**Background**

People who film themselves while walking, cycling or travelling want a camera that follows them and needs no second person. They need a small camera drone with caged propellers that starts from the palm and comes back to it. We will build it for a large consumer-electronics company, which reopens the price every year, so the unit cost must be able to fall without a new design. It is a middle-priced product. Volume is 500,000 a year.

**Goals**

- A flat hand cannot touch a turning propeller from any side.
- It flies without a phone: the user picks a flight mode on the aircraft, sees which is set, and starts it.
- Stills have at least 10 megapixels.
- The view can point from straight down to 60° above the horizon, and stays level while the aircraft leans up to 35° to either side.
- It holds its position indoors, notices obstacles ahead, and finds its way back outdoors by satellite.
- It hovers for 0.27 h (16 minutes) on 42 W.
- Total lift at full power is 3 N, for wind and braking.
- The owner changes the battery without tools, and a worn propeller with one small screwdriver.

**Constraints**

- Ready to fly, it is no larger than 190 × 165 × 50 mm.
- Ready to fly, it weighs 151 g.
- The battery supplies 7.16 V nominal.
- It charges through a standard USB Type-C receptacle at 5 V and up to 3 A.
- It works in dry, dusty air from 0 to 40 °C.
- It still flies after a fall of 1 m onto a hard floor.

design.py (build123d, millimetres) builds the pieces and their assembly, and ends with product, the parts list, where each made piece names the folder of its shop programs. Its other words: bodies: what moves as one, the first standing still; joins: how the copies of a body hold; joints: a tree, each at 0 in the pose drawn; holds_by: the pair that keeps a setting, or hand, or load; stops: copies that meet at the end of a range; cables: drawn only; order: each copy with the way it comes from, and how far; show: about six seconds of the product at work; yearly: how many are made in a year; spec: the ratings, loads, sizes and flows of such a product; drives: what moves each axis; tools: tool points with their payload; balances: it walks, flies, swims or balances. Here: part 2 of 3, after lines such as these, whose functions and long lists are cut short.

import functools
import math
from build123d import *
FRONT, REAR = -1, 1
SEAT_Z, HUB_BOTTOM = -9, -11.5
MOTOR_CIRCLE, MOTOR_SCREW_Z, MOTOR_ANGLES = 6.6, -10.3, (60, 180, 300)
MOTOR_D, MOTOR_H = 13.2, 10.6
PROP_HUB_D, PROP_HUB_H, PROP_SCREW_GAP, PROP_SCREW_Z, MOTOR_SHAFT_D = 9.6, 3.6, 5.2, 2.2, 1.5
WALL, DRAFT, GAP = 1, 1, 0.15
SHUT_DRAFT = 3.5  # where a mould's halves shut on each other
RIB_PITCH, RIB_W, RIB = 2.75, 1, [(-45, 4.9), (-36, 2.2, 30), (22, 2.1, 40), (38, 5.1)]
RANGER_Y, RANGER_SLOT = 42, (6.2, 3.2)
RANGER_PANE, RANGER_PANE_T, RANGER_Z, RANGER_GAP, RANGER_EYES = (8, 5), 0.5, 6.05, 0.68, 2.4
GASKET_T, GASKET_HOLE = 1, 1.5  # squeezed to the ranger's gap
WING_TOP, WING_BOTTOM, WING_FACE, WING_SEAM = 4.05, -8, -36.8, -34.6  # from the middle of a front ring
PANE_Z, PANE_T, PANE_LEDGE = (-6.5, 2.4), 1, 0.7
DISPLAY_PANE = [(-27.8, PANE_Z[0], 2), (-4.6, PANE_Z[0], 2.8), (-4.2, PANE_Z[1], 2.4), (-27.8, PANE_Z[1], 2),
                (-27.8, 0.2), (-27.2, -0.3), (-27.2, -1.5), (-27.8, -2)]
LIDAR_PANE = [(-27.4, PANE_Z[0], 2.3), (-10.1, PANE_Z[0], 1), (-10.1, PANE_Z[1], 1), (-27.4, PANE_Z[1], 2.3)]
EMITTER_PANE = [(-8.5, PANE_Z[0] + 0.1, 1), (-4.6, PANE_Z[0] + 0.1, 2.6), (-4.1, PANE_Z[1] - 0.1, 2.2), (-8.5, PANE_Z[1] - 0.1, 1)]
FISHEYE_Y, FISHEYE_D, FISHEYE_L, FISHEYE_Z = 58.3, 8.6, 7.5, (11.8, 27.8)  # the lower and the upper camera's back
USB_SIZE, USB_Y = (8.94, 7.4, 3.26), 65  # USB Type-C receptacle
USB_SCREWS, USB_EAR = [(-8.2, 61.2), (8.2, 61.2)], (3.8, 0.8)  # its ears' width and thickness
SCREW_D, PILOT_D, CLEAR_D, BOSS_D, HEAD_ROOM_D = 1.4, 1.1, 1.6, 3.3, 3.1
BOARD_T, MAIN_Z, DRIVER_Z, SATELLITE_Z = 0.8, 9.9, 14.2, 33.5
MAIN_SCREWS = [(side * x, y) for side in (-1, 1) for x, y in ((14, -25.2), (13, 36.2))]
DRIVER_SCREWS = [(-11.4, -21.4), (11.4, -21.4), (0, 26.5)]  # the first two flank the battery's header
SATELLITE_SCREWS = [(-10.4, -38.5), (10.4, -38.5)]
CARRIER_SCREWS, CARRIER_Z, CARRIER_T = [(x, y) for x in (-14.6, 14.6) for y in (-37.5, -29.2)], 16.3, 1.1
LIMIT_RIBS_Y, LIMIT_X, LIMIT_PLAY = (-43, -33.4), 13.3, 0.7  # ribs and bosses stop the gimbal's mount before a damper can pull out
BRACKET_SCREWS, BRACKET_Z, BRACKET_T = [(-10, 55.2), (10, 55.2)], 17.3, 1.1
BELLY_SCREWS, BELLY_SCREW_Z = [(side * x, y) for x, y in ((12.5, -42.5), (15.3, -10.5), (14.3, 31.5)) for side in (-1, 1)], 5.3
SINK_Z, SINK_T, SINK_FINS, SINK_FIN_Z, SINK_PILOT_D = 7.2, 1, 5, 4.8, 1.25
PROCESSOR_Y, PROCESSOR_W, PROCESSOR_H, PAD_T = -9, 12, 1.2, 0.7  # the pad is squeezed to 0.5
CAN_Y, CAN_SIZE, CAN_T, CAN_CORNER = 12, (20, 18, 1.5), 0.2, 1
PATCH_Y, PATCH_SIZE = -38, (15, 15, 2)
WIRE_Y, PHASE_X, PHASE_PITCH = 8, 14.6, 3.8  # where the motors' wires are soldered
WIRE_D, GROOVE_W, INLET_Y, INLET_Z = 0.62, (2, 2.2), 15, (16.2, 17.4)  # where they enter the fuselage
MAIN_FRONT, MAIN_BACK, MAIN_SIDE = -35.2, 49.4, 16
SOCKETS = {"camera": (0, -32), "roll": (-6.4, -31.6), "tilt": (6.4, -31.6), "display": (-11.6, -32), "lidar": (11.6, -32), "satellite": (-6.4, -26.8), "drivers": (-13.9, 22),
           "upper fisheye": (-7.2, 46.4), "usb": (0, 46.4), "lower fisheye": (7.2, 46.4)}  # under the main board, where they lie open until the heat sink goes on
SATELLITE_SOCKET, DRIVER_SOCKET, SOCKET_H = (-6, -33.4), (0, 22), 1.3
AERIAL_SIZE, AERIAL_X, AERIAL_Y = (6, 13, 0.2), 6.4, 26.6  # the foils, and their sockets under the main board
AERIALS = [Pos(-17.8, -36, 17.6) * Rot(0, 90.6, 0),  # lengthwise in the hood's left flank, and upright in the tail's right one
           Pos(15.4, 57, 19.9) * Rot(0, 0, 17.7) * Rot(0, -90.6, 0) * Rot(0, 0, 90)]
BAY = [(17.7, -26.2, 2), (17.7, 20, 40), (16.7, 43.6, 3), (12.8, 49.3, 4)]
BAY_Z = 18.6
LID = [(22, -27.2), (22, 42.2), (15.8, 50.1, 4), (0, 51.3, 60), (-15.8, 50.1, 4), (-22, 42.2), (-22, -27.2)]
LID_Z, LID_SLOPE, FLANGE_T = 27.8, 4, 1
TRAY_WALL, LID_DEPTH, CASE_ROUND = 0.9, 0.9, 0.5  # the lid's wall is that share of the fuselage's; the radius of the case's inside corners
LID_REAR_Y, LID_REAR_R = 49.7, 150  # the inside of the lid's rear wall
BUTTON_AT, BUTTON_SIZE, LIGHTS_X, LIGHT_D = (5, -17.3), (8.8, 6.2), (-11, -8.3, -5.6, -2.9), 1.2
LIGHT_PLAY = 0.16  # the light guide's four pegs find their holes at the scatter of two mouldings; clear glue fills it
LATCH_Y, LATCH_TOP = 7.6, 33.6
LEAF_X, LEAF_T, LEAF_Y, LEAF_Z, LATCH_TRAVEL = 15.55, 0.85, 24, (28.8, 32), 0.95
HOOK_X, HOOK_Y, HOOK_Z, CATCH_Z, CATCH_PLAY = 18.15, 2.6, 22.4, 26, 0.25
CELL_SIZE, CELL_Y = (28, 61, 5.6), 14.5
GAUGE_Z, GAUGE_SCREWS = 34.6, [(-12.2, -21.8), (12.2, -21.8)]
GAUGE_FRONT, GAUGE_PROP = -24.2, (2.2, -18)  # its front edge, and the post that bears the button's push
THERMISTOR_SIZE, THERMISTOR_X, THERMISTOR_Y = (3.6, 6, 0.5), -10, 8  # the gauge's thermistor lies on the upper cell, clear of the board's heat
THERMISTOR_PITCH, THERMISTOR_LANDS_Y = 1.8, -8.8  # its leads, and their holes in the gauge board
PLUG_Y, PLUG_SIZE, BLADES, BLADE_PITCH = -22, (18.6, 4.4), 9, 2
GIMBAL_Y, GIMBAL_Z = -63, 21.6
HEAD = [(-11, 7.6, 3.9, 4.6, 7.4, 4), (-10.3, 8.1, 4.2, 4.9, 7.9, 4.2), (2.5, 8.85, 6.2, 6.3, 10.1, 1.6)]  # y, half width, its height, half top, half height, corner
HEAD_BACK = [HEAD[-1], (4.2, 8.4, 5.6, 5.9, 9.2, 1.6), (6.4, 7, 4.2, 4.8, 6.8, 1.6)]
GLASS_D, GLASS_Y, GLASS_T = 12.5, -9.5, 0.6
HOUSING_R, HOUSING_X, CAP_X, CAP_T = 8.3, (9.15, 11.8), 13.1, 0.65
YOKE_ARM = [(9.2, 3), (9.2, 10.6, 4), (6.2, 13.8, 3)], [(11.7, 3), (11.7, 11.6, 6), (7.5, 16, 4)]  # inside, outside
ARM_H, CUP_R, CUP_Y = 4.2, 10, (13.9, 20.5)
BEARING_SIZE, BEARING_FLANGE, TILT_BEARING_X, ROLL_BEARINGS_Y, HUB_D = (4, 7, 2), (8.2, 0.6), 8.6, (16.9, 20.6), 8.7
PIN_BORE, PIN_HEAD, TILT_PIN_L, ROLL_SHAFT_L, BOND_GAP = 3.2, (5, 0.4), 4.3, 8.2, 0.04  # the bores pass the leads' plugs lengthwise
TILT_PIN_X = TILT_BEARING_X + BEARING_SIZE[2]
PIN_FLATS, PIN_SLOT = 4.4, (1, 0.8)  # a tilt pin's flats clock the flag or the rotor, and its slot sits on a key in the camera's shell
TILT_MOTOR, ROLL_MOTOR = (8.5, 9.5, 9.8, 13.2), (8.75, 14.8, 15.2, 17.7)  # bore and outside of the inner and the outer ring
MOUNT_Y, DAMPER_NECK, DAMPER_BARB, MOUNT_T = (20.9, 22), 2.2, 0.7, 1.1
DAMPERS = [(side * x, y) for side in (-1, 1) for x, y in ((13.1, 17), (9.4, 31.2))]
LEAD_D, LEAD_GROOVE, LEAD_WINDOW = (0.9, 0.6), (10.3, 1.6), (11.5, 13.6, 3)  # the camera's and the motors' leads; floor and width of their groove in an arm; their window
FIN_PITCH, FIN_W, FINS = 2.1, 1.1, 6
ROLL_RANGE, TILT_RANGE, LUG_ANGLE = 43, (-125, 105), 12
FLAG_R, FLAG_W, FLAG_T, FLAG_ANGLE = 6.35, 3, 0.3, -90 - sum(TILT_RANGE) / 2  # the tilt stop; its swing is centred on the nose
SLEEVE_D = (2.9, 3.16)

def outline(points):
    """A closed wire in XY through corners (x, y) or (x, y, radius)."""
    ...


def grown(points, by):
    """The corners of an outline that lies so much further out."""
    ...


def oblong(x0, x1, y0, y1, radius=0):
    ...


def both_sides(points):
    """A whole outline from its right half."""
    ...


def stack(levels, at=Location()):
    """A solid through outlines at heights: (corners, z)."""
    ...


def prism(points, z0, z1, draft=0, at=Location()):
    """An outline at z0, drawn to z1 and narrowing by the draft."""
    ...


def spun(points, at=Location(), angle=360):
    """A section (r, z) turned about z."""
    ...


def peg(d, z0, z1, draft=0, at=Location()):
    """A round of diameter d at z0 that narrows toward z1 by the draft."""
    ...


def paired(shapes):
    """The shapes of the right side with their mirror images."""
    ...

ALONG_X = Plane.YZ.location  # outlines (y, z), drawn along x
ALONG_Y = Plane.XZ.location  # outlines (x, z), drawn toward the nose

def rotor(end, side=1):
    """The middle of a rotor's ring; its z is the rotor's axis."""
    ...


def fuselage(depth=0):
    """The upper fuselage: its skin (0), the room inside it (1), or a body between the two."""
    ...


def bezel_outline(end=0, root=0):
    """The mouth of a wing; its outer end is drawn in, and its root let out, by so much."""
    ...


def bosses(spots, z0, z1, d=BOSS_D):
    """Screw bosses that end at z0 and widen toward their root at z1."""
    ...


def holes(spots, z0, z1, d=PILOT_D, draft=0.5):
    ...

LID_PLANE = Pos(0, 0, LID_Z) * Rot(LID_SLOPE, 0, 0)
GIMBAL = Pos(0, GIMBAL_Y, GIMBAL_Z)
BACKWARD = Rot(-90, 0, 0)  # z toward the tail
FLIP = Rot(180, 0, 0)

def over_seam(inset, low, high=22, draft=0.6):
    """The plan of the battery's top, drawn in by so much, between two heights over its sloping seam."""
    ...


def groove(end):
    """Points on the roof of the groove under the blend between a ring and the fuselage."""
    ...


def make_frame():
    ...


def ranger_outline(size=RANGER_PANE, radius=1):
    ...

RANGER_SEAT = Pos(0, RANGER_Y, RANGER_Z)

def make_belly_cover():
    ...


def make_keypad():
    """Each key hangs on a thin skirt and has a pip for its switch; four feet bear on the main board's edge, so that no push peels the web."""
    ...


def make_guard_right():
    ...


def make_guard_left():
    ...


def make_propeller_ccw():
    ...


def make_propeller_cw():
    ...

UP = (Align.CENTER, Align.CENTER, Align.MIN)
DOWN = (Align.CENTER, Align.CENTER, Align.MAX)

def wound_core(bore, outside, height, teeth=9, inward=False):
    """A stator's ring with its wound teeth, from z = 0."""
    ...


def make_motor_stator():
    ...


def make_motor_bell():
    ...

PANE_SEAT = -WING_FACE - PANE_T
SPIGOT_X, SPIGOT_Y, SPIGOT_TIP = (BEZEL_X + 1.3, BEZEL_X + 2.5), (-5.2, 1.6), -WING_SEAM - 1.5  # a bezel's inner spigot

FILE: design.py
def bezel(panes):
    """A wing's cap, for the right side, with seats for its panes."""
    with BuildPart() as cap:
        add(stack([(grown(bezel_outline(end, inset), -inset), z) for end, inset, z in ((0, 0, -WING_SEAM), (1.8, 0.04, -WING_FACE - 0.7), (2.5, 0.3, -WING_FACE - 0.15), (2.7, 0.7, -WING_FACE + 0.05))]))
        add([prism(oblong(*SPIGOT_X, *SPIGOT_Y), -WING_SEAM + 0.2, SPIGOT_TIP, DRAFT),
             prism(oblong(-2.4, -1.3, -2.6, 0.4), -WING_SEAM + 0.2, -WING_SEAM - 1.2, DRAFT)])  # spigots
        for pane in panes:
            add([prism(grown(pane, 0.05), PANE_SEAT, 38, -DRAFT), prism(grown(pane[:4], -PANE_LEDGE), 34, 38)], mode=Mode.SUBTRACT)
    return cap.part


def other_hand(points):
    return [(-x, *rest) for x, *rest in points]


def make_lidar_bezel():
    return bezel([LIDAR_PANE, EMITTER_PANE])


def make_display_bezel():
    with BuildPart() as cap:
        add(bezel([DISPLAY_PANE]))
        mirror(about=Plane.YZ, mode=Mode.REPLACE)
    return cap.part


def pane(points, thickness=PANE_T):
    with BuildPart() as window:
        extrude(Face(outline(points)), thickness, dir=(0, 0, 1))
    return window.part


def make_display_window():
    return pane(other_hand(DISPLAY_PANE))


def make_lidar_window():
    return pane(LIDAR_PANE)


def make_emitter_window():
    return pane(EMITTER_PANE)


def make_ranger_window():
    return pane(ranger_outline(), RANGER_PANE_T)


def make_ranger_gasket():
    """Black foam between the ranger and its pane; its web keeps the emitter's light from the receiver."""
    with BuildPart() as gasket:
        extrude(Face(outline(grown(ranger_outline(), -0.2))), GASKET_T, dir=(0, 0, 1))
        with GridLocations(RANGER_EYES, 0, 2, 1):
            Hole(GASKET_HOLE / 2)
    return gasket.part


def make_display():
    with BuildPart() as display:
        add(prism(other_hand(oblong(-27.4, -7.2, -6.3, 2.2, 0.8)), 0, -1.8))
        add(prism(other_hand(oblong(-25.2, -7.8, -5.5, 1.4, 0.3)), 0, 1))
    return display.part


def make_lidar():
    with BuildPart() as lidar:
        add(prism([(-27.4, -6.3, 0.8), (-7.4, -6.3), (-4.4, -3.6), (-4.4, 2.1, 0.8), (-27.4, 2.1, 0.8)], 0, -1.4))
        add(prism(oblong(-27, -14, -5.9, 1.6, 0.8), -1.4, -4.4))
        with Locations((-22.8, -2, 0), (-14.6, -2, 0)):
            Cylinder(2.9, 1, align=UP)
        with Locations((-6.5, -2, 0)):
            Box(2, 3.6, 1, align=UP)
        with Locations((-18.7, -2, 0)):
            Box(0.6, 7, 1.1, align=UP)
    return lidar.part


def make_fisheye():
    r = FISHEYE_D / 2
    with BuildPart() as camera:
        Box(11.6, 8.6, 1, align=UP)
        Box(8.6, 8.6, 3, align=UP)
        add(spun([(0, 3), (r, 3), (r, FISHEYE_L - 1.3, 0.3), (r - 0.8, FISHEYE_L - 1.2), (r - 0.9, FISHEYE_L - 1.5), (0, FISHEYE_L - 1.5)]))
        with Locations((0, 0, FISHEYE_L - 4.6)):
            Sphere(4.6, arc_size1=40, align=None)
    return camera.part


def make_fisheye_bracket():
    lower, upper = FISHEYE_Z
    top = BRACKET_Z + BRACKET_T
    with BuildPart() as bracket:
        add(prism(both_sides([(12.2, 53.1, 1.8), (12.2, 57.3, 1.8), (6.1, 58.6, 1), (6.1, 62.6, 1)]), BRACKET_Z, top))
        add(prism(oblong(-4.4, 4.4, FISHEYE_Y - 4.2, FISHEYE_Y + 4, 1), top, upper, DRAFT))
        add(prism(oblong(-3.2, 3.2, FISHEYE_Y - 3, FISHEYE_Y + 2.8, 0.6), upper, top, DRAFT), mode=Mode.SUBTRACT)
        add(paired([prism(oblong(4.7, 5.9, FISHEYE_Y - 4, USB_SCREWS[1][1] - USB_EAR[0] / 2 - 0.2), BRACKET_Z, lower, DRAFT)]))
        add(holes(BRACKET_SCREWS, BRACKET_Z, top, CLEAR_D, 0), mode=Mode.SUBTRACT)
        add(prism(oblong(-2.4, 2.4, FISHEYE_Y - 2.6, FISHEYE_Y - 1.4), BRACKET_Z, top + 1), mode=Mode.SUBTRACT)
    return bracket.part


def make_usb_socket():
    width, length, height = USB_SIZE
    with BuildPart() as socket:
        with BuildSketch(Plane.XZ):
            RectangleRounded(width, height, 1.3)
        extrude(amount=length)
        with BuildSketch(Plane.XY.offset(height / 2)):
            with Locations((0, USB_SCREWS[1][1] - USB_Y)):
                SlotCenterToCenter(2 * USB_SCREWS[1][0], USB_EAR[0])
            with Locations(*((x, y - USB_Y) for x, y in USB_SCREWS)):
                Circle(CLEAR_D / 2, mode=Mode.SUBTRACT)
        extrude(amount=-USB_EAR[1])
        with BuildSketch(Plane.XZ):
            RectangleRounded(8.4, 2.6, 1.1)
            Rectangle(6.7, 0.7, mode=Mode.SUBTRACT)
        extrude(amount=6.2, mode=Mode.SUBTRACT)
    return socket.part


def block(size, radius=0.3):
    """A bought part that is no more than a block, standing on z = 0."""
    with BuildPart() as part:
        with BuildSketch():
            RectangleRounded(*size[:2], radius)
        extrude(amount=size[2])
    return part.part


def make_ranger():
    """The sensor stands on a spacer board that brings it close to its pane."""
    height = MAIN_Z - RANGER_Z - RANGER_PANE_T - RANGER_GAP
    with BuildPart() as ranger:
        add(block((5.2, 2.6, height - 1.4)))
        add(block((4.6, 2, height)))
        with Locations((0, 0, height)), GridLocations(RANGER_EYES, 0, 2, 1):
            Cylinder(0.5, 0.1, align=DOWN, mode=Mode.SUBTRACT)
    return ranger.part


def make_patch_antenna():
    with BuildPart() as patch:
        add(block(PATCH_SIZE, 1.6))
        with Locations((0, 0.8, PATCH_SIZE[2])):
            Cylinder(0.9, 0.2, align=UP)
    return patch.part


def make_wifi_antenna():
    return block(AERIAL_SIZE)


# ================================================================ boards and cooling
MAIN_OUTLINE = both_sides([(14.6, MAIN_FRONT, 1), (14.6, -29.5), (MAIN_SIDE, -27.6, 1), (MAIN_SIDE, 42, 2), (11.4, MAIN_BACK, 2)])
DRIVER_OUTLINE = both_sides([(10.2, -24.8, 1), (13.4, -22.4, 1), (16.4, -19.4, 1), (16.4, 30, 2)])
SATELLITE_OUTLINE = oblong(-12.7, 12.7, -46.2, -29.6, 1.5)
GAUGE_OUTLINE = oblong(-14.1, 14.1, GAUGE_FRONT, -4, 1.5)


def board(points, screws):
    with BuildPart() as bare:
        extrude(Face(outline(points)), BOARD_T, dir=(0, 0, 1))
        with Locations(*screws):
            Hole(CLEAR_D / 2)
    return bare.part


def make_main_board():
    return board(MAIN_OUTLINE, MAIN_SCREWS)


def make_driver_board():
    return board(DRIVER_OUTLINE, DRIVER_SCREWS)


def make_satellite_board():
    return board(SATELLITE_OUTLINE, SATELLITE_SCREWS)


def make_gauge_board():
    return board(GAUGE_OUTLINE, GAUGE_SCREWS)


def make_processor():
    return block((PROCESSOR_W, PROCESSOR_W, PROCESSOR_H))


def make_thermal_pad():
    return block((PROCESSOR_W, PROCESSOR_W, PAD_T), 1)


def make_shield_can():
    width, length, height = CAN_SIZE
    with BuildPart() as can:
        for plane, span, run in ((Plane.XZ, width, length), (Plane.YZ, length, width)):
            with BuildSketch(plane) as channel:
                with Locations((0, height / 2)):
                    Rectangle(span, height)
                fillet(channel.vertices().group_by(Axis.Y)[0], 2 * CAN_T)
                with Locations((0, height + CAN_T)):
                    RectangleRounded(span - 2 * CAN_T, 2 * height, CAN_T, mode=Mode.SUBTRACT)
            extrude(amount=run / 2 - CAN_CORNER, both=True)
    return can.part


SINK_OUTLINE = both_sides([(14.4, -44.4, 1.7), (14.4, -40, 1.5), (10.6, -37, 2), (10.6, -28.6, 1.5), (15.9, -27.2, 1.5), (15.9, -23.2, 1.5), (10.6, -21, 1.5), (10.6, -14.5, 1.5),
                           (16.9, -12.2, 1.2), (16.9, -8.8, 1.2), (10.6, -6.5, 1.5), (10.6, 26, 2), (16, 29.4, 1.5), (15, 38.1, 1.6), (11, 38.1, 1.5), (9.6, 24, 2)])


def heat_sink_casting():
    top = SINK_Z + SINK_T
    with BuildPart() as sink:
        add(prism(SINK_OUTLINE, top, SINK_Z, 2))
        add(prism(oblong(-8, 8, -46, -28, 2), SINK_Z - 1, top + 1), mode=Mode.SUBTRACT)
        add([prism(oblong(x - 0.6, x + 0.6, -25, 20, 0.3), SINK_Z, SINK_FIN_Z, 2.5) for x in ((k - SINK_FINS // 2) * RIB_PITCH for k in range(SINK_FINS))])
        add([peg(3.4, top, MAIN_Z, 3, Pos(x, y)) for x, y in MAIN_SCREWS] + [peg(3.1, top, MAIN_Z - 0.3, 3, Pos(x, y)) for x, y in BELLY_SCREWS])
    return sink.part


def make_heat_sink():
    with BuildPart() as sink:
        add(heat_sink_casting())
        add(holes(MAIN_SCREWS, SINK_Z, MAIN_Z, CLEAR_D, 0) + holes(BELLY_SCREWS, SINK_Z, MAIN_Z, SINK_PILOT_D, 0), mode=Mode.SUBTRACT)
    return sink.part


# ================================================================ battery
TRAY_Z, SOCKET_DEPTH = BAY_Z + 0.05, 6
FLANGE = both_sides([(20, -30), (20, 30), (17.3, 44.6, 12), (14, 52)])
LID_FOOT = both_sides([(20, -30), (20, 30), (16.3, 44.4, 12), (12.7, 52)])
LID_GATE_W = 3.6  # under the foot of its front wall


def plug_outline():
    return oblong(-PLUG_SIZE[0] / 2, PLUG_SIZE[0] / 2, PLUG_Y - PLUG_SIZE[1] / 2, PLUG_Y + PLUG_SIZE[1] / 2, 0.5)


def button_outline():
    (x, y), (width, length) = BUTTON_AT, BUTTON_SIZE
    return oblong(x - width / 2, x + width / 2, y - length / 2, y + length / 2, 2.2)


def latch_notches(top=LATCH_TOP):
    return paired([prism([(-LATCH_Y - 1.2, 27), (LATCH_Y + 1.2, 27), (LATCH_Y - 0.6, top, 2), (-LATCH_Y + 0.6, top, 2)], 15, 21, at=ALONG_X)])


def lid_room(depth, wall):
    return fuselage(depth) & over_seam(GAP + wall, -3)


def lid_ribs():
    """An arch across the lid stops both latches short of the cells and leaves them 1.5 to swell; four ribs keep the leaves' ends in their slots."""
    stop, y = LEAF_X - LATCH_TRAVEL, LEAF_Y - 1.2
    notch = prism(oblong(LEAF_X - 0.12, LEAF_X + LEAF_T + 0.12, -30, 30), 31, LEAF_Z[1] + 0.1, 3)
    arch = both_sides([(10, 35, 2), (13.6, 32, 0.5), (stop, 32), (stop, LATCH_TOP + 0.2), (20, LATCH_TOP + 0.2), (20, 44)])
    return [prism(arch, -1, 1, at=ALONG_Y) & prism(oblong(-21, 21, -0.48, 0.48), 31, 43, -0.6),
            *paired([prism(oblong(14.3, 20, at - 0.48, at + 0.48), 31.5, 43, -0.6) - notch for at in (-y, y)])]


def lid_hollow():
    """The inside of the lid, rounded where its end walls and its arch meet the roof."""
    with BuildPart() as hollow:
        add(fuselage(LID_DEPTH))
        add(prism(oblong(-22, 22, LID[0][1] + GAP + WALL - 0.05, 60), 23, 46, 1.5) & peg(2 * LID_REAR_R, 23, 46, 0.6, Pos(0, LID_REAR_Y - LID_REAR_R)), mode=Mode.INTERSECT)
        fillet([edge for edge in hollow.edges() if abs((edge @ 0 - edge @ 1).Y) < 2 and edge.center().Z > 23.1], CASE_ROUND)
        add(lid_ribs(), mode=Mode.SUBTRACT)
        fillet([edge for edge in hollow.edges() if abs(edge.center().Y) < 1 and edge.center().Z > 36 and edge.length > 2], CASE_ROUND)
    return hollow.part


def make_battery_lid():
    with BuildPart() as lid:
        add(fuselage())
        add(over_seam(GAP, FLANGE_T + 0.05), mode=Mode.INTERSECT)
        add(prism(LID_FOOT, 24, 46, 0.6), mode=Mode.INTERSECT)  # its rear corners end in a land
        add(lid_hollow(), mode=Mode.SUBTRACT)
        add(latch_notches(), mode=Mode.SUBTRACT)
        add([prism(button_outline(), 37, 42)] + holes([(x, BUTTON_AT[1]) for x in LIGHTS_X], 37, 42, LIGHT_D + LIGHT_PLAY, 0), mode=Mode.SUBTRACT)
    return lid.part


def tray_notches():
    return paired([prism(oblong(15, 21, -HOOK_Y - 0.3, HOOK_Y + 0.3), HOOK_Z - 0.1, 32, -SHUT_DRAFT), prism(oblong(15, 21, -LATCH_Y - 0.9, LATCH_Y + 0.9), 26.6, 32, -SHUT_DRAFT)])


def leaf(higher=0, longer=0):
    """A latch's spring leaf, level with its grip so that a finger moves the hook straight in; its ends wedge in the tray's posts."""
    return prism(oblong(LEAF_X, LEAF_X + LEAF_T, -LEAF_Y - longer, LEAF_Y + longer), LEAF_Z[1] + higher, LEAF_Z[0], 0.6)


def tub(inset=0):
    """The tray's outside, or a body so far inside it; the wall runs evenly round the floor's edge."""
    body = prism(grown(both_sides(BAY), -0.25 - inset), 34, TRAY_Z + inset, 0.6)
    return body.fillet(CASE_ROUND + TRAY_WALL - inset, body.edges().group_by(Axis.Z)[0])


def make_battery_tray():
    floor = TRAY_Z + TRAY_WALL
    with BuildPart() as tray:
        add(tub() - prism(oblong(-30, 30, -40, 60), 0.3, 20, at=LID_PLANE))
        add(fuselage() & over_seam(GAP, 0.05, FLANGE_T + 0.05) & prism(FLANGE, 24, 36, 0.6))  # its rear corners are blunt
        add(lid_room(LID_DEPTH + 0.07, WALL + 0.08) & prism(oblong(-30, 30, -40, 0), 0.5, FLANGE_T + 0.9, at=LID_PLANE))  # the tongue that locates the lid
        add(tub(TRAY_WALL), mode=Mode.SUBTRACT)
        add(paired([prism(oblong(CELL_SIZE[0] / 2 + 0.3, 17.5, y - 1.75, y + 1.75), floor - 0.2, LEAF_Z[0] + 1, 0.5) & tub(0.1) & fuselage(1)
                    for y in (-LEAF_Y + 0.7, LEAF_Y - 0.7)]))
        add(prism(grown(plug_outline(), 1.25), floor - 0.2, TRAY_Z + SOCKET_DEPTH, 0.5))  # a collar between the socket and the cells
        add(bosses(GAUGE_SCREWS, GAUGE_Z, floor - 0.2, 3.1))  # the gauge board is screwed and wired on the open tray
        add(paired([prism(oblong(10, 15, GAUGE_SCREWS[1][1] - 1.1, GAUGE_SCREWS[1][1] + 0.2), floor - 0.2, top, 0.5) & prism(oblong(left, right, -30, 0), 0, 40)
                    for left, right, top in ((9, 12, TRAY_Z + SOCKET_DEPTH - 0.2), (13, 16, LEAF_Z[0] + 0.8))]))
        add(prism(oblong(GAUGE_PROP[0] - 0.7, GAUGE_PROP[0] + 0.7, GAUGE_PROP[1] - 0.9, GAUGE_PROP[1] + 0.9), GAUGE_Z, floor - 0.2, -0.5))
        add(holes(GAUGE_SCREWS, GAUGE_Z + 0.2, GAUGE_Z - 4.1), mode=Mode.SUBTRACT)
        add(paired([leaf(3, 0.1)]), mode=Mode.SUBTRACT)
        add(tray_notches(), mode=Mode.SUBTRACT)
        add(prism(oblong(-LID_GATE_W / 2 - 0.8, LID_GATE_W / 2 + 0.8, -30, LID[0][1] + GAP + WALL + 0.07), 24, 30), mode=Mode.SUBTRACT)  # room for the vestige of the lid's gate
        add(prism(grown(plug_outline(), 0.03), TRAY_Z - 1, TRAY_Z + SOCKET_DEPTH + 1, -0.6), mode=Mode.SUBTRACT)
    return tray.part


GRIP = both_sides([(LATCH_Y + 0.4, 28.7, 0.6), (LATCH_Y - 0.9, LATCH_TOP - 0.4, 1.6)])


LIP = [(14.5, 32.6), (16.05, 32.6), (16.05, LATCH_TOP - 0.25), (15.85, LATCH_TOP), (15.25, 34.7), (14.5, 34.7)]  # behind the lid's wall; a pull on the hook cannot roll the latch out


def grip_hollows():
    """They core out a grip on each side of the web that meets the lid's arch."""
    return [prism(oblong(y - 2.5, y + 2.5, 29.6, LATCH_TOP - 1.3, 0.6), LEAF_X - 0.1, LEAF_X + 1.7, 2, ALONG_X) for y in (-3.5, 3.5)]


def make_battery_latch():
    back, face, ledge = LEAF_X, LEAF_X + LEAF_T, CATCH_Z - CATCH_PLAY
    with BuildPart() as latch:
        add(leaf())
        add(prism([(back + 0.1, HOOK_Z), (face + 0.8, HOOK_Z), (HOOK_X, ledge - 0.8), (HOOK_X, ledge), (face + 0.7, ledge), (face + 0.7, 29.5), (back + 0.1, 29.5)],
                  -HOOK_Y, HOOK_Y, at=ALONG_Y))
        add(prism(GRIP, back, 20, DRAFT, ALONG_X) & prism([(back, 27), (19.4, 27), (19.1, 31, 3), (17.8, 34), (back, 34)], -10, 10, at=ALONG_Y))
        add([prism(oblong(-6, 6, z - 0.22, z + 0.22), 17.5, 20, at=ALONG_X) & prism([(17, 28), (19.65, 28), (19.4, 31, 3), (18.1, 34), (17, 34)], -10, 10, at=ALONG_Y)
             for z in (29.5 + 0.95 * k for k in range(4))])
        add([prism(LIP, y - 1.7, y + 1.7, at=ALONG_Y) for y in (-3.4, 3.4)])
        add(grip_hollows(), mode=Mode.SUBTRACT)
    return latch.part


SWITCH_SIZE, SWITCH_H, PLUNGER, STROKE = (3, 2.5, 1.2), 1.6, (1.5, 0.7), 0.2


def make_battery_button():
    stem = GAUGE_Z + BOARD_T + SWITCH_H
    with BuildPart() as button:
        add(fuselage() & prism(grown(button_outline(), -0.2), 38.4, 42))
        add(prism(grown(button_outline(), 0.5), 37.9, 38.8))  # a flange, 0.3 clear of the lid so that it never holds the switch down
        add(peg(2.4, 38, stem, 2, Pos(*BUTTON_AT)))
    return button.part


def make_light_guide():
    y = BUTTON_AT[1]
    with BuildPart() as guide:
        add(prism(oblong(LIGHTS_X[0] - 1, LIGHTS_X[-1] + 1, y - 1.1, y + 1.1, 0.5), 36.4, 37.7))
        add([peg(LIGHT_D, 37.5, 42, at=Pos(x, y)) & fuselage() for x in LIGHTS_X])
    return guide.part


def make_switch():
    with BuildPart() as switch:
        add(block(SWITCH_SIZE))
        with Locations((0, 0, SWITCH_SIZE[2])):
            Cylinder(PLUNGER[0] / 2 + 0.03, PLUNGER[1] + STROKE + SWITCH_SIZE[2] - SWITCH_H, align=DOWN, mode=Mode.SUBTRACT)
    return switch.part


def make_switch_plunger():
    with BuildPart() as plunger:
        Cylinder(PLUNGER[0] / 2, PLUNGER[1], align=DOWN)
    return plunger.part


def make_cell():
    with BuildPart() as cell:
        Box(*CELL_SIZE, align=UP)
        fillet(cell.edges().filter_by(Axis.Y), 1.5)
    return cell.part


def make_cell_thermistor():
    return block(THERMISTOR_SIZE, 0.5)


def make_battery_socket():
    with BuildPart() as socket:
        add(block((*PLUG_SIZE, SOCKET_DEPTH), 0.5))
        with GridLocations(BLADE_PITCH, 0, BLADES, 1):
            Box(0.55, 3, 4.5, align=UP, mode=Mode.SUBTRACT)
    return socket.part


def make_battery_plug():
    height = BAY_Z - DRIVER_Z - BOARD_T
    with BuildPart() as plug:
        add(block((*PLUG_SIZE, height), 0.5))
        with GridLocations(BLADE_PITCH, 0, BLADES, 1):
            Box(0.5, 2.6, height + 4, align=UP)
    return plug.part


# ================================================================ gimbal
def octagon(row, inset=0):
    _, width, flank, top, height, corner = row
    return grown(both_sides([(top, -height, corner), (width, -flank, corner), (width, flank, corner), (top, height, corner)]), -inset)


def head_body(rows, inset=0):
    return stack([(octagon(row, inset), -row[0]) for row in rows], ALONG_Y)


PIN_EAR = (3.1, 6)  # the radius and the inner face of a pin's boss


def pin_bores():
    """On each side: the room of the bearing, the pin's bore with the key for its slot, and the lead's way."""
    floor, (width, depth) = TILT_PIN_X - TILT_PIN_L, PIN_SLOT
    key = prism(oblong(-3, 3, 0.03 - width / 2, width / 2 - 0.03), floor - 1, floor + depth - 0.05)
    bore = (peg(BEARING_SIZE[0] + BOND_GAP, floor, 10) - key) + peg(PIN_BORE, 5, 10) + peg(BEARING_SIZE[1] + 0.6, TILT_BEARING_X - 0.25, 10)
    return [Rot(0, 90 * side, 0) * Rot(0, 0, FLAG_ANGLE) * bore for side in (1, -1)]

def make_camera_shell():
    front, back = HEAD[0][0], HEAD[-1][0]
    with BuildPart() as shell:
        add(head_body(HEAD))
        room = head_body([(-8, *HEAD[1][1:]), (back + 0.01, *HEAD[-1][1:])], WALL)
        add(room - paired([prism([(5.95, -2.6), (7.4, -4), (9, -4), (9, 4), (7.4, 4), (5.95, 2.6)], -back - 1, 9, -0.6, ALONG_Y)]), mode=Mode.SUBTRACT)
        add(paired([peg(2 * PIN_EAR[0], PIN_EAR[1], TILT_BEARING_X - 0.25, at=ALONG_X)]))  # it closes round each pin behind the seam
        hood = octagon((0, 7, 3.4, 4, 6.8, 4.4))
        add(stack([(hood, -front + 0.01), (octagon((0, 6.35, 2.65, 2.65, 6.35, 6.2)), -GLASS_Y)], ALONG_Y), mode=Mode.SUBTRACT)
        add([peg(GLASS_D + 0.1, GLASS_Y - 0.1, GLASS_Y + GLASS_T, at=BACKWARD), peg(11, GLASS_Y, -7, at=BACKWARD)], mode=Mode.SUBTRACT)
        add(pin_bores(), mode=Mode.SUBTRACT)
    return shell.part


SENSOR_Y = 4.2  # back of the image sensor's board


def make_camera_back():
    seam = HEAD_BACK[0][0]
    with BuildPart() as back:
        add(head_body(HEAD_BACK))
        add([prism([(3, -9.5), (6.2, -9.2, 2), (8.4, -5, 2), (8.4, 5, 2), (5, 7.4), (3, 7.4)], x - 1, x + 1, at=ALONG_X) & prism(oblong(x - FIN_W / 2 - 0.1, x + FIN_W / 2 + 0.1, -11, 11), 2.6, 9, 1.5, BACKWARD)
             for x in ((k - (FINS - 1) / 2) * FIN_PITCH for k in range(FINS))])
        add(paired([prism(oblong(TILT_BEARING_X - 0.2, 10, -3.1, 3.1), seam - 0.1, 6, -2, BACKWARD)]), mode=Mode.SUBTRACT)  # it clears the bearings
        add(paired([prism(oblong(PIN_EAR[1], 10, -2.2, 2.2), seam - 0.1, PIN_EAR[0] + GAP, 3, BACKWARD)]), mode=Mode.SUBTRACT)
        add(prism(oblong(-6.9, 6.9, -7.2, 7.2, 1.5), seam - 0.1, SENSOR_Y, 5, BACKWARD), mode=Mode.SUBTRACT)
        add([prism(oblong(-4, 4, way * 8.3 - 0.55, way * 8.3 + 0.55), seam + 0.2, seam - 1, 3, BACKWARD) for way in (-1, 1)])  # spigots
    return back.part


def make_camera_module():
    lens = [(0, -8.5), (1.6, -8.2, 0.1), (1.9, -7.6), (2.8, -7.6), (2.8, -8), (3.8, -8), (3.8, -8.4), (4.7, -8.4), (4.7, -8.7), (5.4, -8.7), (5.4, -2), (0, -2)]
    with BuildPart() as module:
        add(spun(lens, BACKWARD))
        add(prism(oblong(-5.4, 5.4, -5.7, 5.7, 1), -2, SENSOR_Y - BOARD_T, at=BACKWARD))
        add(prism(oblong(-6.4, 6.4, -6.7, 6.7, 1.5), SENSOR_Y - BOARD_T, SENSOR_Y, at=BACKWARD))
    return module.part


def make_cover_glass():
    with BuildPart() as glass:
        Cylinder(GLASS_D / 2, GLASS_T, align=UP)
    return glass.part


HOUSING_FLOOR = TILT_PIN_X - BEARING_FLANGE[1]


def housing_room(side):
    """The inside of a side housing: bearing seat, room for the motor or the tilt stops, and the seat of its cap."""
    seat, rim = (BEARING_SIZE[1] + BOND_GAP) / 2, HOUSING_X[1] - 0.5 if side > 0 else CAP_X - CAP_T
    bore, floor = TILT_MOTOR[3] / 2 + 0.03, HOUSING_FLOOR
    room = spun([(0, 8), (seat, 8), (seat, floor - 0.15), (seat + 0.15, floor), (bore, floor), (bore, rim), (7.35, rim), (7.35, 15), (0, 15)], Rot(0, 90 * side, 0))
    stops = [prism(oblong(FLAG_R - 1.2, 7, way * FLAG_W / 2, way * (FLAG_W / 2 + 1.4)), floor - 0.1, TILT_PIN_X + 0.8, 0.5, Rot(0, -90, 0) * Rot(0, 0, FLAG_ANGLE + limit))
             for way, limit in zip((-1, 1), TILT_RANGE)]
    return room if side > 0 else room - stops


def lead_way(side, out=16):
    """A lead leaves its housing by a slot, lies bonded in a groove on the arm's outside, and comes through a window in front of the cup."""
    (floor, width), (front, back, height) = LEAD_GROOVE, LEAD_WINDOW
    groove = prism([(side * x, y) for x, y in ((floor, 6), (out, 6), (out, front + 0.2), (floor - 0.8, front + 0.2), (floor, front - 1.1))], -width / 2, width / 2)
    return groove + prism(oblong(front, back, -height / 2, height / 2, 0.5), side * 3.6, side * out, -0.5, ALONG_X)


def cup_room():
    """The inside of the roll motor's cup, with the shaft's bore and the shoulder that backs the front bearing's inner ring."""
    shaft, bearing, face = (BEARING_SIZE[0] + BOND_GAP) / 2, ROLL_BEARINGS_Y[0], PIN_HEAD[0] / 2
    return spun([(0, 12), (shaft, 12), (shaft, bearing - 0.15), (shaft + 0.1, bearing), (face, bearing), (face + 0.1, bearing - 0.4), (3.3, bearing - 0.4), (3.35, 15.1), (8.3, 15.1), (8.35, 16.8),
                 (ROLL_MOTOR[3] / 2 + 0.03, 16.8), (ROLL_MOTOR[3] / 2 + 0.05, 24), (0, 24)], BACKWARD)


def make_yoke():
    inside, outside = YOKE_ARM
    arm = both_sides(inside)[::-1] + both_sides(outside)
    with BuildPart() as yoke:
        add(stack([(grown(arm, -0.35), -ARM_H), (grown(arm, -0.05), 0.5 - ARM_H), (arm, 0), (grown(arm, -0.05), ARM_H - 0.5), (grown(arm, -0.35), ARM_H)]))
        for side, end, edge in ((1, HOUSING_X[1], 0.1), (-1, CAP_X, 0.6)):
            add(spun([(0, HOUSING_X[0] - 0.08), (HOUSING_R, HOUSING_X[0] + 0.06, 0.3), (HOUSING_R, end, edge), (0, end)], Rot(0, 90 * side, 0)))
        add(spun([(0, CUP_Y[0] - 0.15), (CUP_R, CUP_Y[0], 1.2), (CUP_R, CUP_Y[1]), (0, CUP_Y[1])], BACKWARD))
        add(spun([(CUP_R - 1, CUP_Y[1] - 0.2), (CUP_R - 0.05, CUP_Y[1] - 0.2), (CUP_R - 0.05, MOUNT_Y[1] - 0.1), (CUP_R - 1, MOUNT_Y[1] - 0.1)],
                 BACKWARD * Rot(0, 0, -90 - LUG_ANGLE / 2), LUG_ANGLE))  # the roll stop's lug
        add(prism(oblong(-4, 4, 13, CUP_Y[0] + 0.35), 7, 12, -2), mode=Mode.SUBTRACT)
        add(prism(oblong(-2.8, 2.8, 13, CUP_Y[0] + 1.2, 0.4), 8.7, 12, -2), mode=Mode.SUBTRACT)
        add([housing_room(1), housing_room(-1), lead_way(1), lead_way(-1), cup_room()], mode=Mode.SUBTRACT)
    return yoke.part


def make_motor_cap():
    seam, inner = HOUSING_X[1], CAP_X - CAP_T
    with BuildPart() as cap:
        add(spun([(0, inner), (6.65, inner), (6.65, seam - 0.45), (7.3, seam - 0.45), (7.3, seam), (HOUSING_R, seam, 0.15), (HOUSING_R, CAP_X, 0.6), (0, CAP_X)]))
    return cap.part


def make_idler_cap():
    with BuildPart() as cap:
        Cylinder(7.3, CAP_T, align=UP)
        chamfer(cap.edges().sort_by(Axis.Z)[0], 0.15)
        with Locations((0, 7.3)):
            Box(LEAD_GROOVE[1] - 0.1, 1, CAP_T, align=UP)  # this tab closes the lead's slot
    return cap.part


def hollow_pin(length):
    r, (head, thick) = BEARING_SIZE[0] / 2, PIN_HEAD
    with BuildPart() as pin:
        with BuildSketch(Plane.XZ):
            Polygon((PIN_BORE / 2, -length), (r - 0.15, -length), (r, 0.3 - length), (r, 0), (head / 2, 0), (head / 2, thick), (PIN_BORE / 2, thick), align=None)
        revolve(axis=Axis.Z)
    return pin.part


def make_tilt_pin():
    with BuildPart() as pin:
        add(hollow_pin(TILT_PIN_L))
        Box(2 * PIN_HEAD[0], PIN_FLATS, 2 * TILT_PIN_L + 1, mode=Mode.INTERSECT)
        with Locations((0, 0, -TILT_PIN_L)):
            Box(2 * PIN_HEAD[0], *PIN_SLOT, align=UP, mode=Mode.SUBTRACT)
    return pin.part


def make_roll_shaft():
    return hollow_pin(ROLL_SHAFT_L)


FLAG = [(x, way * y, radius) for way in (-1, 1) for x, y, radius in ((-3.7, 3.4, 2.7), (2.9, 3.4, 1.7), (3.9, FLAG_W / 2, 0.6), (FLAG_R, FLAG_W / 2, 0.3))[::-way]]
HEAD_HOLE = oblong(-PIN_HEAD[0] / 2 - 0.02, PIN_HEAD[0] / 2 + 0.02, -PIN_FLATS / 2 - 0.01, PIN_FLATS / 2 + 0.01, 1.7)  # it fits a tilt pin's head and flats


def make_tilt_flag():
    with BuildPart() as flag:
        extrude(Face(outline(FLAG)), FLAG_T, dir=(0, 0, 1))
        add(prism(HEAD_HOLE, 0, FLAG_T), mode=Mode.SUBTRACT)
    return flag.part


def tube(bore, outside, height):
    with BuildPart() as ring:
        Cylinder(outside / 2, height, align=UP)
        Cylinder(bore / 2, height, align=UP, mode=Mode.SUBTRACT)
    return ring.part


def make_tilt_sleeve():
    return tube(*SLEEVE_D, TILT_PIN_L + PIN_HEAD[1] + 0.2)


def make_roll_sleeve():
    return tube(*SLEEVE_D, ROLL_SHAFT_L + PIN_HEAD[1] + 0.2)


def make_bearing_inner():
    return tube(BEARING_SIZE[0], 5.1, BEARING_SIZE[2])


def make_bearing_outer():
    with BuildPart() as ring:
        add(tube(5.2, *BEARING_SIZE[1:]))
        with Locations((0, 0, BEARING_SIZE[2] - BEARING_FLANGE[1])):
            add(tube(5.2, *BEARING_FLANGE))
    return ring.part


def make_tilt_stator():
    return wound_core(*TILT_MOTOR[2:], 2.1, 12, inward=True)


def make_tilt_rotor():
    """A spigot centres it in the pin's ground bore, and the pin's flats turn it."""
    (bore, outside), spigot, head = (d / 2 for d in TILT_MOTOR[:2]), (PIN_BORE - BOND_GAP) / 2, PIN_HEAD[1]
    with BuildPart() as ring:
        add(spun([(0, 0.1), (bore, 0.1), (bore, -0.4), (outside, -0.4), (outside, 1.3), (bore, 1.3), (bore, head + 0.5), (0, head + 0.5)]))
        add(prism(HEAD_HOLE, 0, head), mode=Mode.SUBTRACT)
        add(spun([(0, -1.8), (spigot - 0.3, -1.8), (spigot, -1.5), (spigot, head), (0, head)]))
    return ring.part


def make_roll_stator():
    return wound_core(*ROLL_MOTOR[:2], 3.8)


def make_roll_rotor():
    return tube(*ROLL_MOTOR[2:], 3.5)


def damper_holes(low, high):
    """Chamfered at both mouths."""
    r = DAMPER_NECK / 2
    return [spun([(0, low), (r + 0.2, low), (r, low + 0.2), (r, high - 0.2), (r + 0.2, high), (0, high)], Pos(x, y)) for x, y in DAMPERS]


def make_gimbal_mount():
    (front, back), seat, nose = MOUNT_Y, (BEARING_SIZE[1] + BOND_GAP) / 2, ROLL_BEARINGS_Y[0] + BEARING_FLANGE[1]
    free, ((x, near), (inner, far)) = ROLL_RANGE + LUG_ANGLE / 2, DAMPERS[-2:]
    (post, first), (_, second) = ((u, v - GIMBAL_Y) for u, v in CARRIER_SCREWS[-2:])
    room = 1.6 + LIMIT_PLAY  # round the frame's bosses
    with BuildPart() as mount:
        add(spun([(seat + 0.15, nose), (HUB_D / 2, nose), (HUB_D / 2, front), (CUP_R, front), (CUP_R, back - 0.15), (HUB_D / 2 + 0.3, back),
                  (seat + 0.15, back), (seat, back - 0.3), (seat, nose + 0.3)], BACKWARD))
        add(spun([(CUP_R - 1.3, front - 1), (CUP_R + 1, front - 1), (CUP_R + 1, back + 1), (CUP_R - 1.3, back + 1)], BACKWARD * Rot(0, 0, -90 - free), 2 * free), mode=Mode.SUBTRACT)
        wing = [(x - 2.6, near - 2.6, 2), (x + 2.6, near - 2.6, 2.4), (x + 2.6, first - room, 0.8), (post - room, first - room, 1.4), (post - room, first + room, 1.4), (x + 2.6, first + room, 0.6),
                (x + 2.6, second - room, 0.6), (post - room, second - room, 0.6), (post - room, far + 2.5, 1.4), (inner - 2.6, far + 2.5, 2.4), (6, back - 0.3), (x - 2.6, front + 0.1)]
        add(paired([prism(wing, -MOUNT_T / 2, MOUNT_T / 2)]))
        add(damper_holes(-MOUNT_T / 2, MOUNT_T / 2), mode=Mode.SUBTRACT)
        add(peg(3, front - 1, back + 1, at=BACKWARD * Pos(0, 7)), mode=Mode.SUBTRACT)
    return mount.part


DAMPER_SPOTS = [(x, GIMBAL_Y + y) for x, y in DAMPERS]
DAMPER_H = GIMBAL_Z - MOUNT_T / 2 - CARRIER_Z - CARRIER_T
DAMPER_TAIL = 2.8  # it passes the hole before the barb does, and is pulled


def make_damper():
    neck, half = DAMPER_NECK / 2, DAMPER_H / 2
    upper = [(2.2, 0, 2), (1.8, half), (neck, half), (neck, half + MOUNT_T), (neck + DAMPER_BARB, half + MOUNT_T), (neck + DAMPER_BARB, half + MOUNT_T + 0.4),
             (neck - 0.2, half + MOUNT_T + 1.5), (neck - 0.25, half + MOUNT_T + DAMPER_TAIL), (0.5, half + MOUNT_T + DAMPER_TAIL)]
    with BuildPart() as damper:
        add(spun(upper + [(r, -z) for r, z in reversed(upper[1:])]))
    return damper.part


def make_gimbal_carrier():
    with BuildPart() as carrier:
        add(prism(both_sides([(10.5, -34.4, 1.5), (10.5, -48.6, 2), (15.7, -48.6, 2.4), (15.7, -41), (16.6, -39.5, 1), (16.6, -27.4, 1), (12.4, -27.4), (10.6, -29.3)]), 0, CARRIER_T))
        with Locations((0, GIMBAL_Y)):
            add(damper_holes(0, CARRIER_T), mode=Mode.SUBTRACT)
        with Locations(*CARRIER_SCREWS):
            Hole(CLEAR_D / 2)
    return carrier.part


# ================================================================ screws
def screw(length, head=(2.7, 1.1), point=0.9):
    """A cross-recessed pan head screw of 1.4; the origin lies under its head."""
    r = SCREW_D / 2
    with BuildPart() as part:
        add(spun([(0, -length), (r - 0.45 * point, -length), (r, point - length), (r, 0), (head[0] / 2, 0), (head[0] / 2, head[1], 0.45), (0, head[1])]))
        with BuildSketch(Plane.XY.offset(head[1])):
            Rectangle(1.4, 0.35)
            Rectangle(0.35, 1.4)
        extrude(amount=-0.6, mode=Mode.SUBTRACT)
    return part.part


def make_screw():
    return screw(4)


def make_long_screw():
    return screw(7)


def make_motor_screw():
    return screw(3, (2.5, 0.9), 0.2)


def make_belly_screw():
    return screw(4, (2.5, 0.9), 0.4)


def make_propeller_screw():
    return screw(4, (2.5, 0.9), 0.2)


# ================================================================ where things sit
ROTORS = [(FRONT, -1), (FRONT, 1), (REAR, -1), (REAR, 1)]
ROTOR_NAMES = ["front left rotor", "front right rotor", "rear left rotor", "rear right rotor"]
BLADE_TURN = {FRONT: -4, REAR: -4}


def seat(end, side):
    """A motor's base."""
    return rotor(end, side) * Pos(0, 0, SEAT_Z) * Rot(0, 0, 180 * (side < 0))


def bell(end, side):
    return seat(end, side) * Rot(0, 0, side * BLADE_TURN[end])


def wing(side):
    return rotor(FRONT, side) * ALONG_Y


def housing(side, x):
    """On the tilt axis, z outward."""
    return GIMBAL * Rot(0, 90 * side, 0) * Pos(0, 0, x)


def roll_axis(y):
    return GIMBAL * BACKWARD * Pos(0, 0, y)


def from_below(spots, z):
    return [Pos(x, y, z) * FLIP for x, y in spots]


BEARING_PLACES = [housing(1, TILT_BEARING_X), housing(-1, TILT_BEARING_X), roll_axis(ROLL_BEARINGS_Y[0] + BEARING_SIZE[2]) * FLIP, roll_axis(ROLL_BEARINGS_Y[1])]
CELL_Z, CELL_FRONT = TRAY_Z + TRAY_WALL, CELL_Y - CELL_SIZE[1] / 2
CELL_TOP = CELL_Z + 2 * CELL_SIZE[2]

if __name__ == "__main__":
    stator, motor_bell, cw, ccw = make_motor_stator(), make_motor_bell(), make_propeller_cw(), make_propeller_ccw()
    short, long, motor_screw, propeller_screw = make_screw(), make_long_screw(), make_motor_screw(), make_propeller_screw()
    fisheye, wifi, latch, cell, damper = make_fisheye(), make_wifi_antenna(), make_battery_latch(), make_cell(), make_damper()
    inner, outer, pin, belly_screw = make_bearing_inner(), make_bearing_outer(), make_tilt_pin(), make_belly_screw()
    assembly = Compound(children=[
        Location() * make_frame(),  # Frame-1
        Location() * make_belly_cover(),  # Belly cover-1
        Location() * make_keypad(),  # Keypad-1
        RANGER_SEAT * make_ranger_window(),  # Ranger window-1
        RANGER_SEAT * Pos(0, 0, RANGER_PANE_T) * make_ranger_gasket(),  # Ranger gasket-1
        Location() * make_guard_right(),  # Right guard-1
        Location() * make_guard_left(),  # Left guard-1
        *[seat(*at) * stator for at in ROTORS],  # Motor stator
        *[bell(*at) * motor_bell for at in ROTORS],  # Motor bell
        *[bell(*at) * Pos(0, 0, MOTOR_H) * cw for at in ROTORS[1:3]],  # Clockwise propeller
        *[bell(*at) * Pos(0, 0, MOTOR_H) * ccw for at in ROTORS[::3]],  # Counter-clockwise propeller
        *[seat(*at) * Rot(0, 0, a) * Pos(MOTOR_CIRCLE / 2, 0, MOTOR_SCREW_Z - SEAT_Z) * FLIP * motor_screw for at in ROTORS for a in MOTOR_ANGLES],  # Motor screw
        *[bell(*at) * Pos(0, way * PROP_SCREW_GAP / 2, MOTOR_H + PROP_SCREW_Z) * propeller_screw for at in ROTORS for way in (-1, 1)],  # Propeller screw
        wing(-1) * make_display_bezel(),  # Display bezel-1
        wing(-1) * Pos(0, 0, PANE_SEAT) * make_display_window(),  # Display window-1
        wing(-1) * Pos(0, 0, -WING_SEAM) * make_display(),  # Display-1
        wing(1) * make_lidar_bezel(),  # Lidar bezel-1
        wing(1) * Pos(0, 0, PANE_SEAT) * make_lidar_window(),  # Lidar window-1
        wing(1) * Pos(0, 0, PANE_SEAT) * make_emitter_window(),  # Emitter window-1
        wing(1) * Pos(0, 0, -WING_SEAM) * make_lidar(),  # Lidar-1
        Location() * make_fisheye_bracket(),  # Fisheye bracket-1
        Pos(0, FISHEYE_Y, FISHEYE_Z[0]) * FLIP * fisheye,  # Fisheye camera-1
        Pos(0, FISHEYE_Y, FISHEYE_Z[1]) * fisheye,  # Fisheye camera-2
        Pos(0, USB_Y, BRACKET_Z - USB_SIZE[2] / 2) * make_usb_socket(),  # USB socket-1
        *[place * wifi for place in AERIALS],  # Wi-Fi antenna
        Pos(0, 0, SATELLITE_Z) * make_satellite_board(),  # Satellite board-1
        Pos(0, PATCH_Y, SATELLITE_Z + BOARD_T) * make_patch_antenna(),  # Patch antenna-1
        Pos(0, 0, DRIVER_Z) * make_driver_board(),  # Driver board-1
        Pos(0, PLUG_Y, DRIVER_Z + BOARD_T) * make_battery_plug(),  # Battery plug-1
        Pos(0, 0, MAIN_Z) * make_main_board(),  # Main board-1
        Pos(0, PROCESSOR_Y, MAIN_Z) * FLIP * make_processor(),  # Processor-1
        Pos(0, CAN_Y, MAIN_Z - CAN_SIZE[2]) * make_shield_can(),  # Shield can-1
        Pos(0, RANGER_Y, MAIN_Z) * FLIP * make_ranger(),  # Ranger-1
        Pos(0, PROCESSOR_Y, SINK_Z + SINK_T) * make_thermal_pad(),  # Thermal pad-1
        Location() * make_heat_sink(),  # Heat sink-1
        Location() * make_battery_tray(),  # Battery tray-1
        Location() * make_battery_lid(),  # Battery lid-1
        *[Rot(0, 0, turn) * latch for turn in (0, 180)],  # Battery latch
        Location() * make_battery_button(),  # Battery button-1
        Location() * make_light_guide(),  # Light guide-1
        *[Pos(0, CELL_Y, CELL_Z + k * CELL_SIZE[2]) * cell for k in range(2)],  # Cell
        Pos(THERMISTOR_X, THERMISTOR_Y, CELL_TOP) * make_cell_thermistor(),  # Cell thermistor-1
        Pos(0, 0, GAUGE_Z) * make_gauge_board(),  # Gauge board-1
        Pos(*BUTTON_AT, GAUGE_Z + BOARD_T) * make_switch(),  # Power switch-1
        Pos(*BUTTON_AT, GAUGE_Z + BOARD_T + SWITCH_H) * make_switch_plunger(),  # Switch plunger-1
        Pos(0, PLUG_Y, TRAY_Z) * make_battery_socket(),  # Battery socket-1
        Pos(0, 0, CARRIER_Z) * make_gimbal_carrier(),  # Gimbal carrier-1
        *[Pos(x, y, CARRIER_Z + CARRIER_T + DAMPER_H / 2) * damper for x, y in DAMPER_SPOTS],  # Damper
        GIMBAL * make_gimbal_mount(),  # Gimbal mount-1
        roll_axis(MOUNT_Y[0] - 3.8) * make_roll_stator(),  # Roll stator-1
        roll_axis(16.8) * make_roll_rotor(),  # Roll rotor-1
        roll_axis(ROLL_BEARINGS_Y[1] + BEARING_SIZE[2]) * make_roll_shaft(),  # Roll shaft-1
        roll_axis(ROLL_BEARINGS_Y[1] + BEARING_SIZE[2] - ROLL_SHAFT_L - 0.1) * make_roll_sleeve(),  # Roll sleeve-1
        GIMBAL * make_yoke(),  # Yoke-1
        *[place * inner for place in BEARING_PLACES],  # Bearing inner ring
        *[place * outer for place in BEARING_PLACES],  # Bearing outer ring
        housing(1, HOUSING_FLOOR) * make_tilt_stator(),  # Tilt stator-1
        housing(1, TILT_PIN_X) * Rot(0, 0, FLAG_ANGLE) * make_tilt_rotor(),  # Tilt rotor-1
        *[housing(side, TILT_PIN_X) * Rot(0, 0, FLAG_ANGLE) * pin for side in (1, -1)],  # Tilt pin
        housing(-1, TILT_PIN_X + PIN_HEAD[1] - FLAG_T) * Rot(0, 0, FLAG_ANGLE) * make_tilt_flag(),  # Tilt flag-1
        housing(-1, TILT_PIN_X - TILT_PIN_L - 0.15) * make_tilt_sleeve(),  # Tilt sleeve-1
        housing(1, 0) * make_motor_cap(),  # Motor cap-1
        housing(-1, CAP_X - CAP_T) * make_idler_cap(),  # Idler cap-1
        GIMBAL * make_camera_shell(),  # Camera shell-1
        GIMBAL * make_camera_back(),  # Camera back-1
        GIMBAL * make_camera_module(),  # Camera module-1
        roll_axis(GLASS_Y) * make_cover_glass(),  # Cover glass-1
        *[place * short for place in from_below(SATELLITE_SCREWS, SATELLITE_Z)],  # Screw
        *[place * short for place in from_below(BRACKET_SCREWS, BRACKET_Z)],  # Screw
        *[place * short for place in from_below(CARRIER_SCREWS, CARRIER_Z)],  # Screw
        *[place * short for place in from_below(DRIVER_SCREWS, DRIVER_Z)],  # Screw
        *[Pos(x, y, GAUGE_Z + BOARD_T) * short for x, y in GAUGE_SCREWS],  # Screw
        *[place * short for place in from_below(USB_SCREWS, BRACKET_Z - USB_EAR[1])],  # Screw
        *[place * long for place in from_below(MAIN_SCREWS, SINK_Z)],  # Long screw
        *[place * belly_screw for place in from_below(BELLY_SCREWS, BELLY_SCREW_Z)],  # Belly screw
    ])


# ================================================================ the product
def copies(name, *numbers):
    return [f"{name}-{k}" for k in numbers or (1,)]


def spot(place, *point):
    return [round(v, 2) for v in (place * Pos(*point)).position]


def axis_of(place, way=1):
    return [round(way * v, 5) for v in place.z_axis.direction]


def put(names, way, travel=30):
    return {"put": [names] if isinstance(names, str) else names, "from": way, "travel": travel}


def cable(d, finish, *points):
    """A cable through points (x, y, z) on the frame, or (body, x, y, z); it runs on from each toward its neighbours."""
    spots = [Vector(*p[-3:]) for p in points]
    ways = [((spots[min(k + 1, len(spots) - 1)] - here).normalized() if k + 1 < len(spots) else Vector()) + ((here - spots[k - 1]).normalized() if k else Vector()) for k, here in enumerate(spots)]
    return {"d": d, "finish": finish, "through": [[p[0] if len(p) > 3 else "frame", [round(v, 2) for v in here], [round(v, 3) for v in way.normalized()]] for p, here, way in zip(points, spots, ways)]}


def motor_wire(end, side, phase):
    """28 AWG, from a stator down through its seat, bonded in the channel of a wide spoke and in the groove, to its pad under the driver board."""
    place, aside, low = rotor(end) * Rot(0, 0, -120 * end), (phase - 1) * WIRE_D * end, -0.53 * (phase == 1)
    along = [spot(place, r + low * (r < 5), -aside / 2, z + low * (r > 5)) for r, z in ((4.95, -5.9), (4.95, -8.8), (5.5, -10.45), (7.4, -10.2), (17, -7.92), (27.3, -5.5), (30, -3.9))]
    under = [(x, y + aside, z - 0.45) for x, y, z in groove(end)[1:3]]
    y, top = end * INLET_Y + aside, groove(end)[-1].Z
    inward = [(20.2, y - end * 0.7, top - 0.8), (18.9, y, top - 2.2), (18.8, y, INLET_Z[1] + 0.4), (17.3, y, INLET_Z[0] + 0.2), (17.1, y - end * 0.4, DRIVER_Z),
              (16.2, y - end * 2, DRIVER_Z - 0.7), (PHASE_X, end * (WIRE_Y + (phase - 1) * PHASE_PITCH), DRIVER_Z - 0.35)]
    return cable(WIRE_D, "black rubber", *((side * x, y, z) for x, y, z in along + under + inward))


def thermistor_lead(side):
    """Along the upper cell, and up through its hole in the gauge board."""
    x, y, z = THERMISTOR_X + side * THERMISTOR_PITCH / 2, THERMISTOR_LANDS_Y, CELL_TOP + THERMISTOR_SIZE[2] / 2
    return cable(0.4, "white rubber", (x, THERMISTOR_Y - THERMISTOR_SIZE[1] / 2 - 0.2, z), (x, y + 2.4, z + 0.6), (x, y + 0.7, z + 1.3), (x, y, GAUGE_Z - 0.2))


def on_gimbal(body, *points):
    return [(body, x, y + GIMBAL_Y, z + GIMBAL_Z) for x, y, z in points]


PLUG_Z = MAIN_Z - SOCKET_H


def plugged(name):
    """The plug on one of the main board's sockets."""
    return *SOCKETS[name], PLUG_Z


def round_edge(name, edge):
    """A flexible circuit comes down past the main board's front or rear edge in a loose fold, and runs back to its socket."""
    x, way = SOCKETS[name][0], math.copysign(1, edge)
    return (x, edge + 2.2 * way, MAIN_Z + 1.6), (x, edge + 1.9 * way, PLUG_Z + 0.7), (x, edge, PLUG_Z), plugged(name)


def wing_flex(name, side):
    """From the back of the display or the LiDAR through the wing's root."""
    way = ((23, -63 if side > 0 else -65.6, 18), (21.2, -56, 17.5), (20.7, -50.4, 17), (19.6, -48.6, 16.6), (18.3, -48.4, 15.6), (16.3, -47.6, 13.2), (14, -43, 12.4))
    return cable(0.2, FLEX, *((side * x, y, z) for x, y, z in way), *round_edge(name, MAIN_FRONT))


def along_arm(side, aside):
    """From a housing's slot along the arm's groove, through its window and down the roll shaft; no bend is under R2.7."""
    return on_gimbal("yoke", *((side * x, y, 0) for x, y in ((10.8, 7.6), (10.8, 10.1), (10.01, 12.01), (8.1, 12.8), (aside + 2.7, 12.8), (aside + 0.79, 13.59), (aside, 15.5), (aside, 20))))


def from_roll_shaft(name, x):
    """Out of the roll shaft and down in a slack bow, round the main board's front edge to its socket."""
    end, y, z = SOCKETS[name][0], MAIN_FRONT - 2.9, PLUG_Z + 0.1
    return [*on_gimbal("frame", (x, 22.2, 0), (x, 24.1, -0.8), (x, 24.9, -2.7)), ((x + end) / 2, y, 15), (end, y, z + 2.7), (end, y + 0.8, z + 0.8), (end, y + 2.7, z), (end, SOCKETS[name][1] - 1.6, z)]


def made(folder, material, finish):
    return {"folder": folder, "material": material, "finish": finish}


def bought(name, material, finish, grams, **more):
    return {"bought": name, "material": material, "finish": finish, "grams": grams, **more}


def thread(male, start, end, pitch=0.3):
    return {"male": male, "d": SCREW_D, "pitch": pitch, "from": start, "to": end}


GREY, DARK, BLACK, TINTED, FLEX = "#8b8d8f plastic", "#2c2d2f plastic", "#141415 plastic", "#0c0d0e plastic", "#b8741a plastic"
MOTOR = "brushless outrunner motor 1103, 8000 KV, 7.2 V 3.5 A, 5.5 A peak, shaft 1.5"
BEARING, SLEEVING, SWITCH = "flanged ball bearing MF74 4x7x2", "polyimide sleeving 3.16 x 2.9", "tactile switch 3 x 2.5 with a snap dome, 12 V 50 mA"
ROLL_DRIVE, TILT_DRIVE = "frameless gimbal motor 1503 with Hall sensors, 5 V 0.4 A", "frameless gimbal motor 1302 with Hall sensors, 5 V 0.3 A"
PROPELLERS = ["Counter-clockwise propeller-1", "Clockwise propeller-1", "Clockwise propeller-2", "Counter-clockwise propeller-2"]
BELOW, ABOVE, AHEAD, BEHIND, RIGHT, LEFT = [0, 0, -1], [0, 0, 1], [0, -1, 0], [0, 1, 0], [1, 0, 0], [-1, 0, 0]


def bearing(k):
    return [f"Bearing inner ring-{k}", f"Bearing outer ring-{k}"]


product = {
    "name": "Caged camera quadcopter",
    "yearly": 500000,
    "pieces": {
        "Frame": made("frame", "PA6", GREY),
        "Belly cover": made("belly_cover", "PC-ABS", GREY),
        "Keypad": made("keypad", "silicone", "#7d7f81 rubber"),
        "Right guard": made("guard_right", "PA6", GREY),
        "Left guard": made("guard_left", "PA6", GREY),
        "Clockwise propeller": made("propeller_cw", "PA6-GF30", BLACK),
        "Counter-clockwise propeller": made("propeller_ccw", "PA6-GF30", BLACK),
        "Display bezel": made("display_bezel", "PC-ABS", GREY),
        "Lidar bezel": made("lidar_bezel", "PC-ABS", GREY),
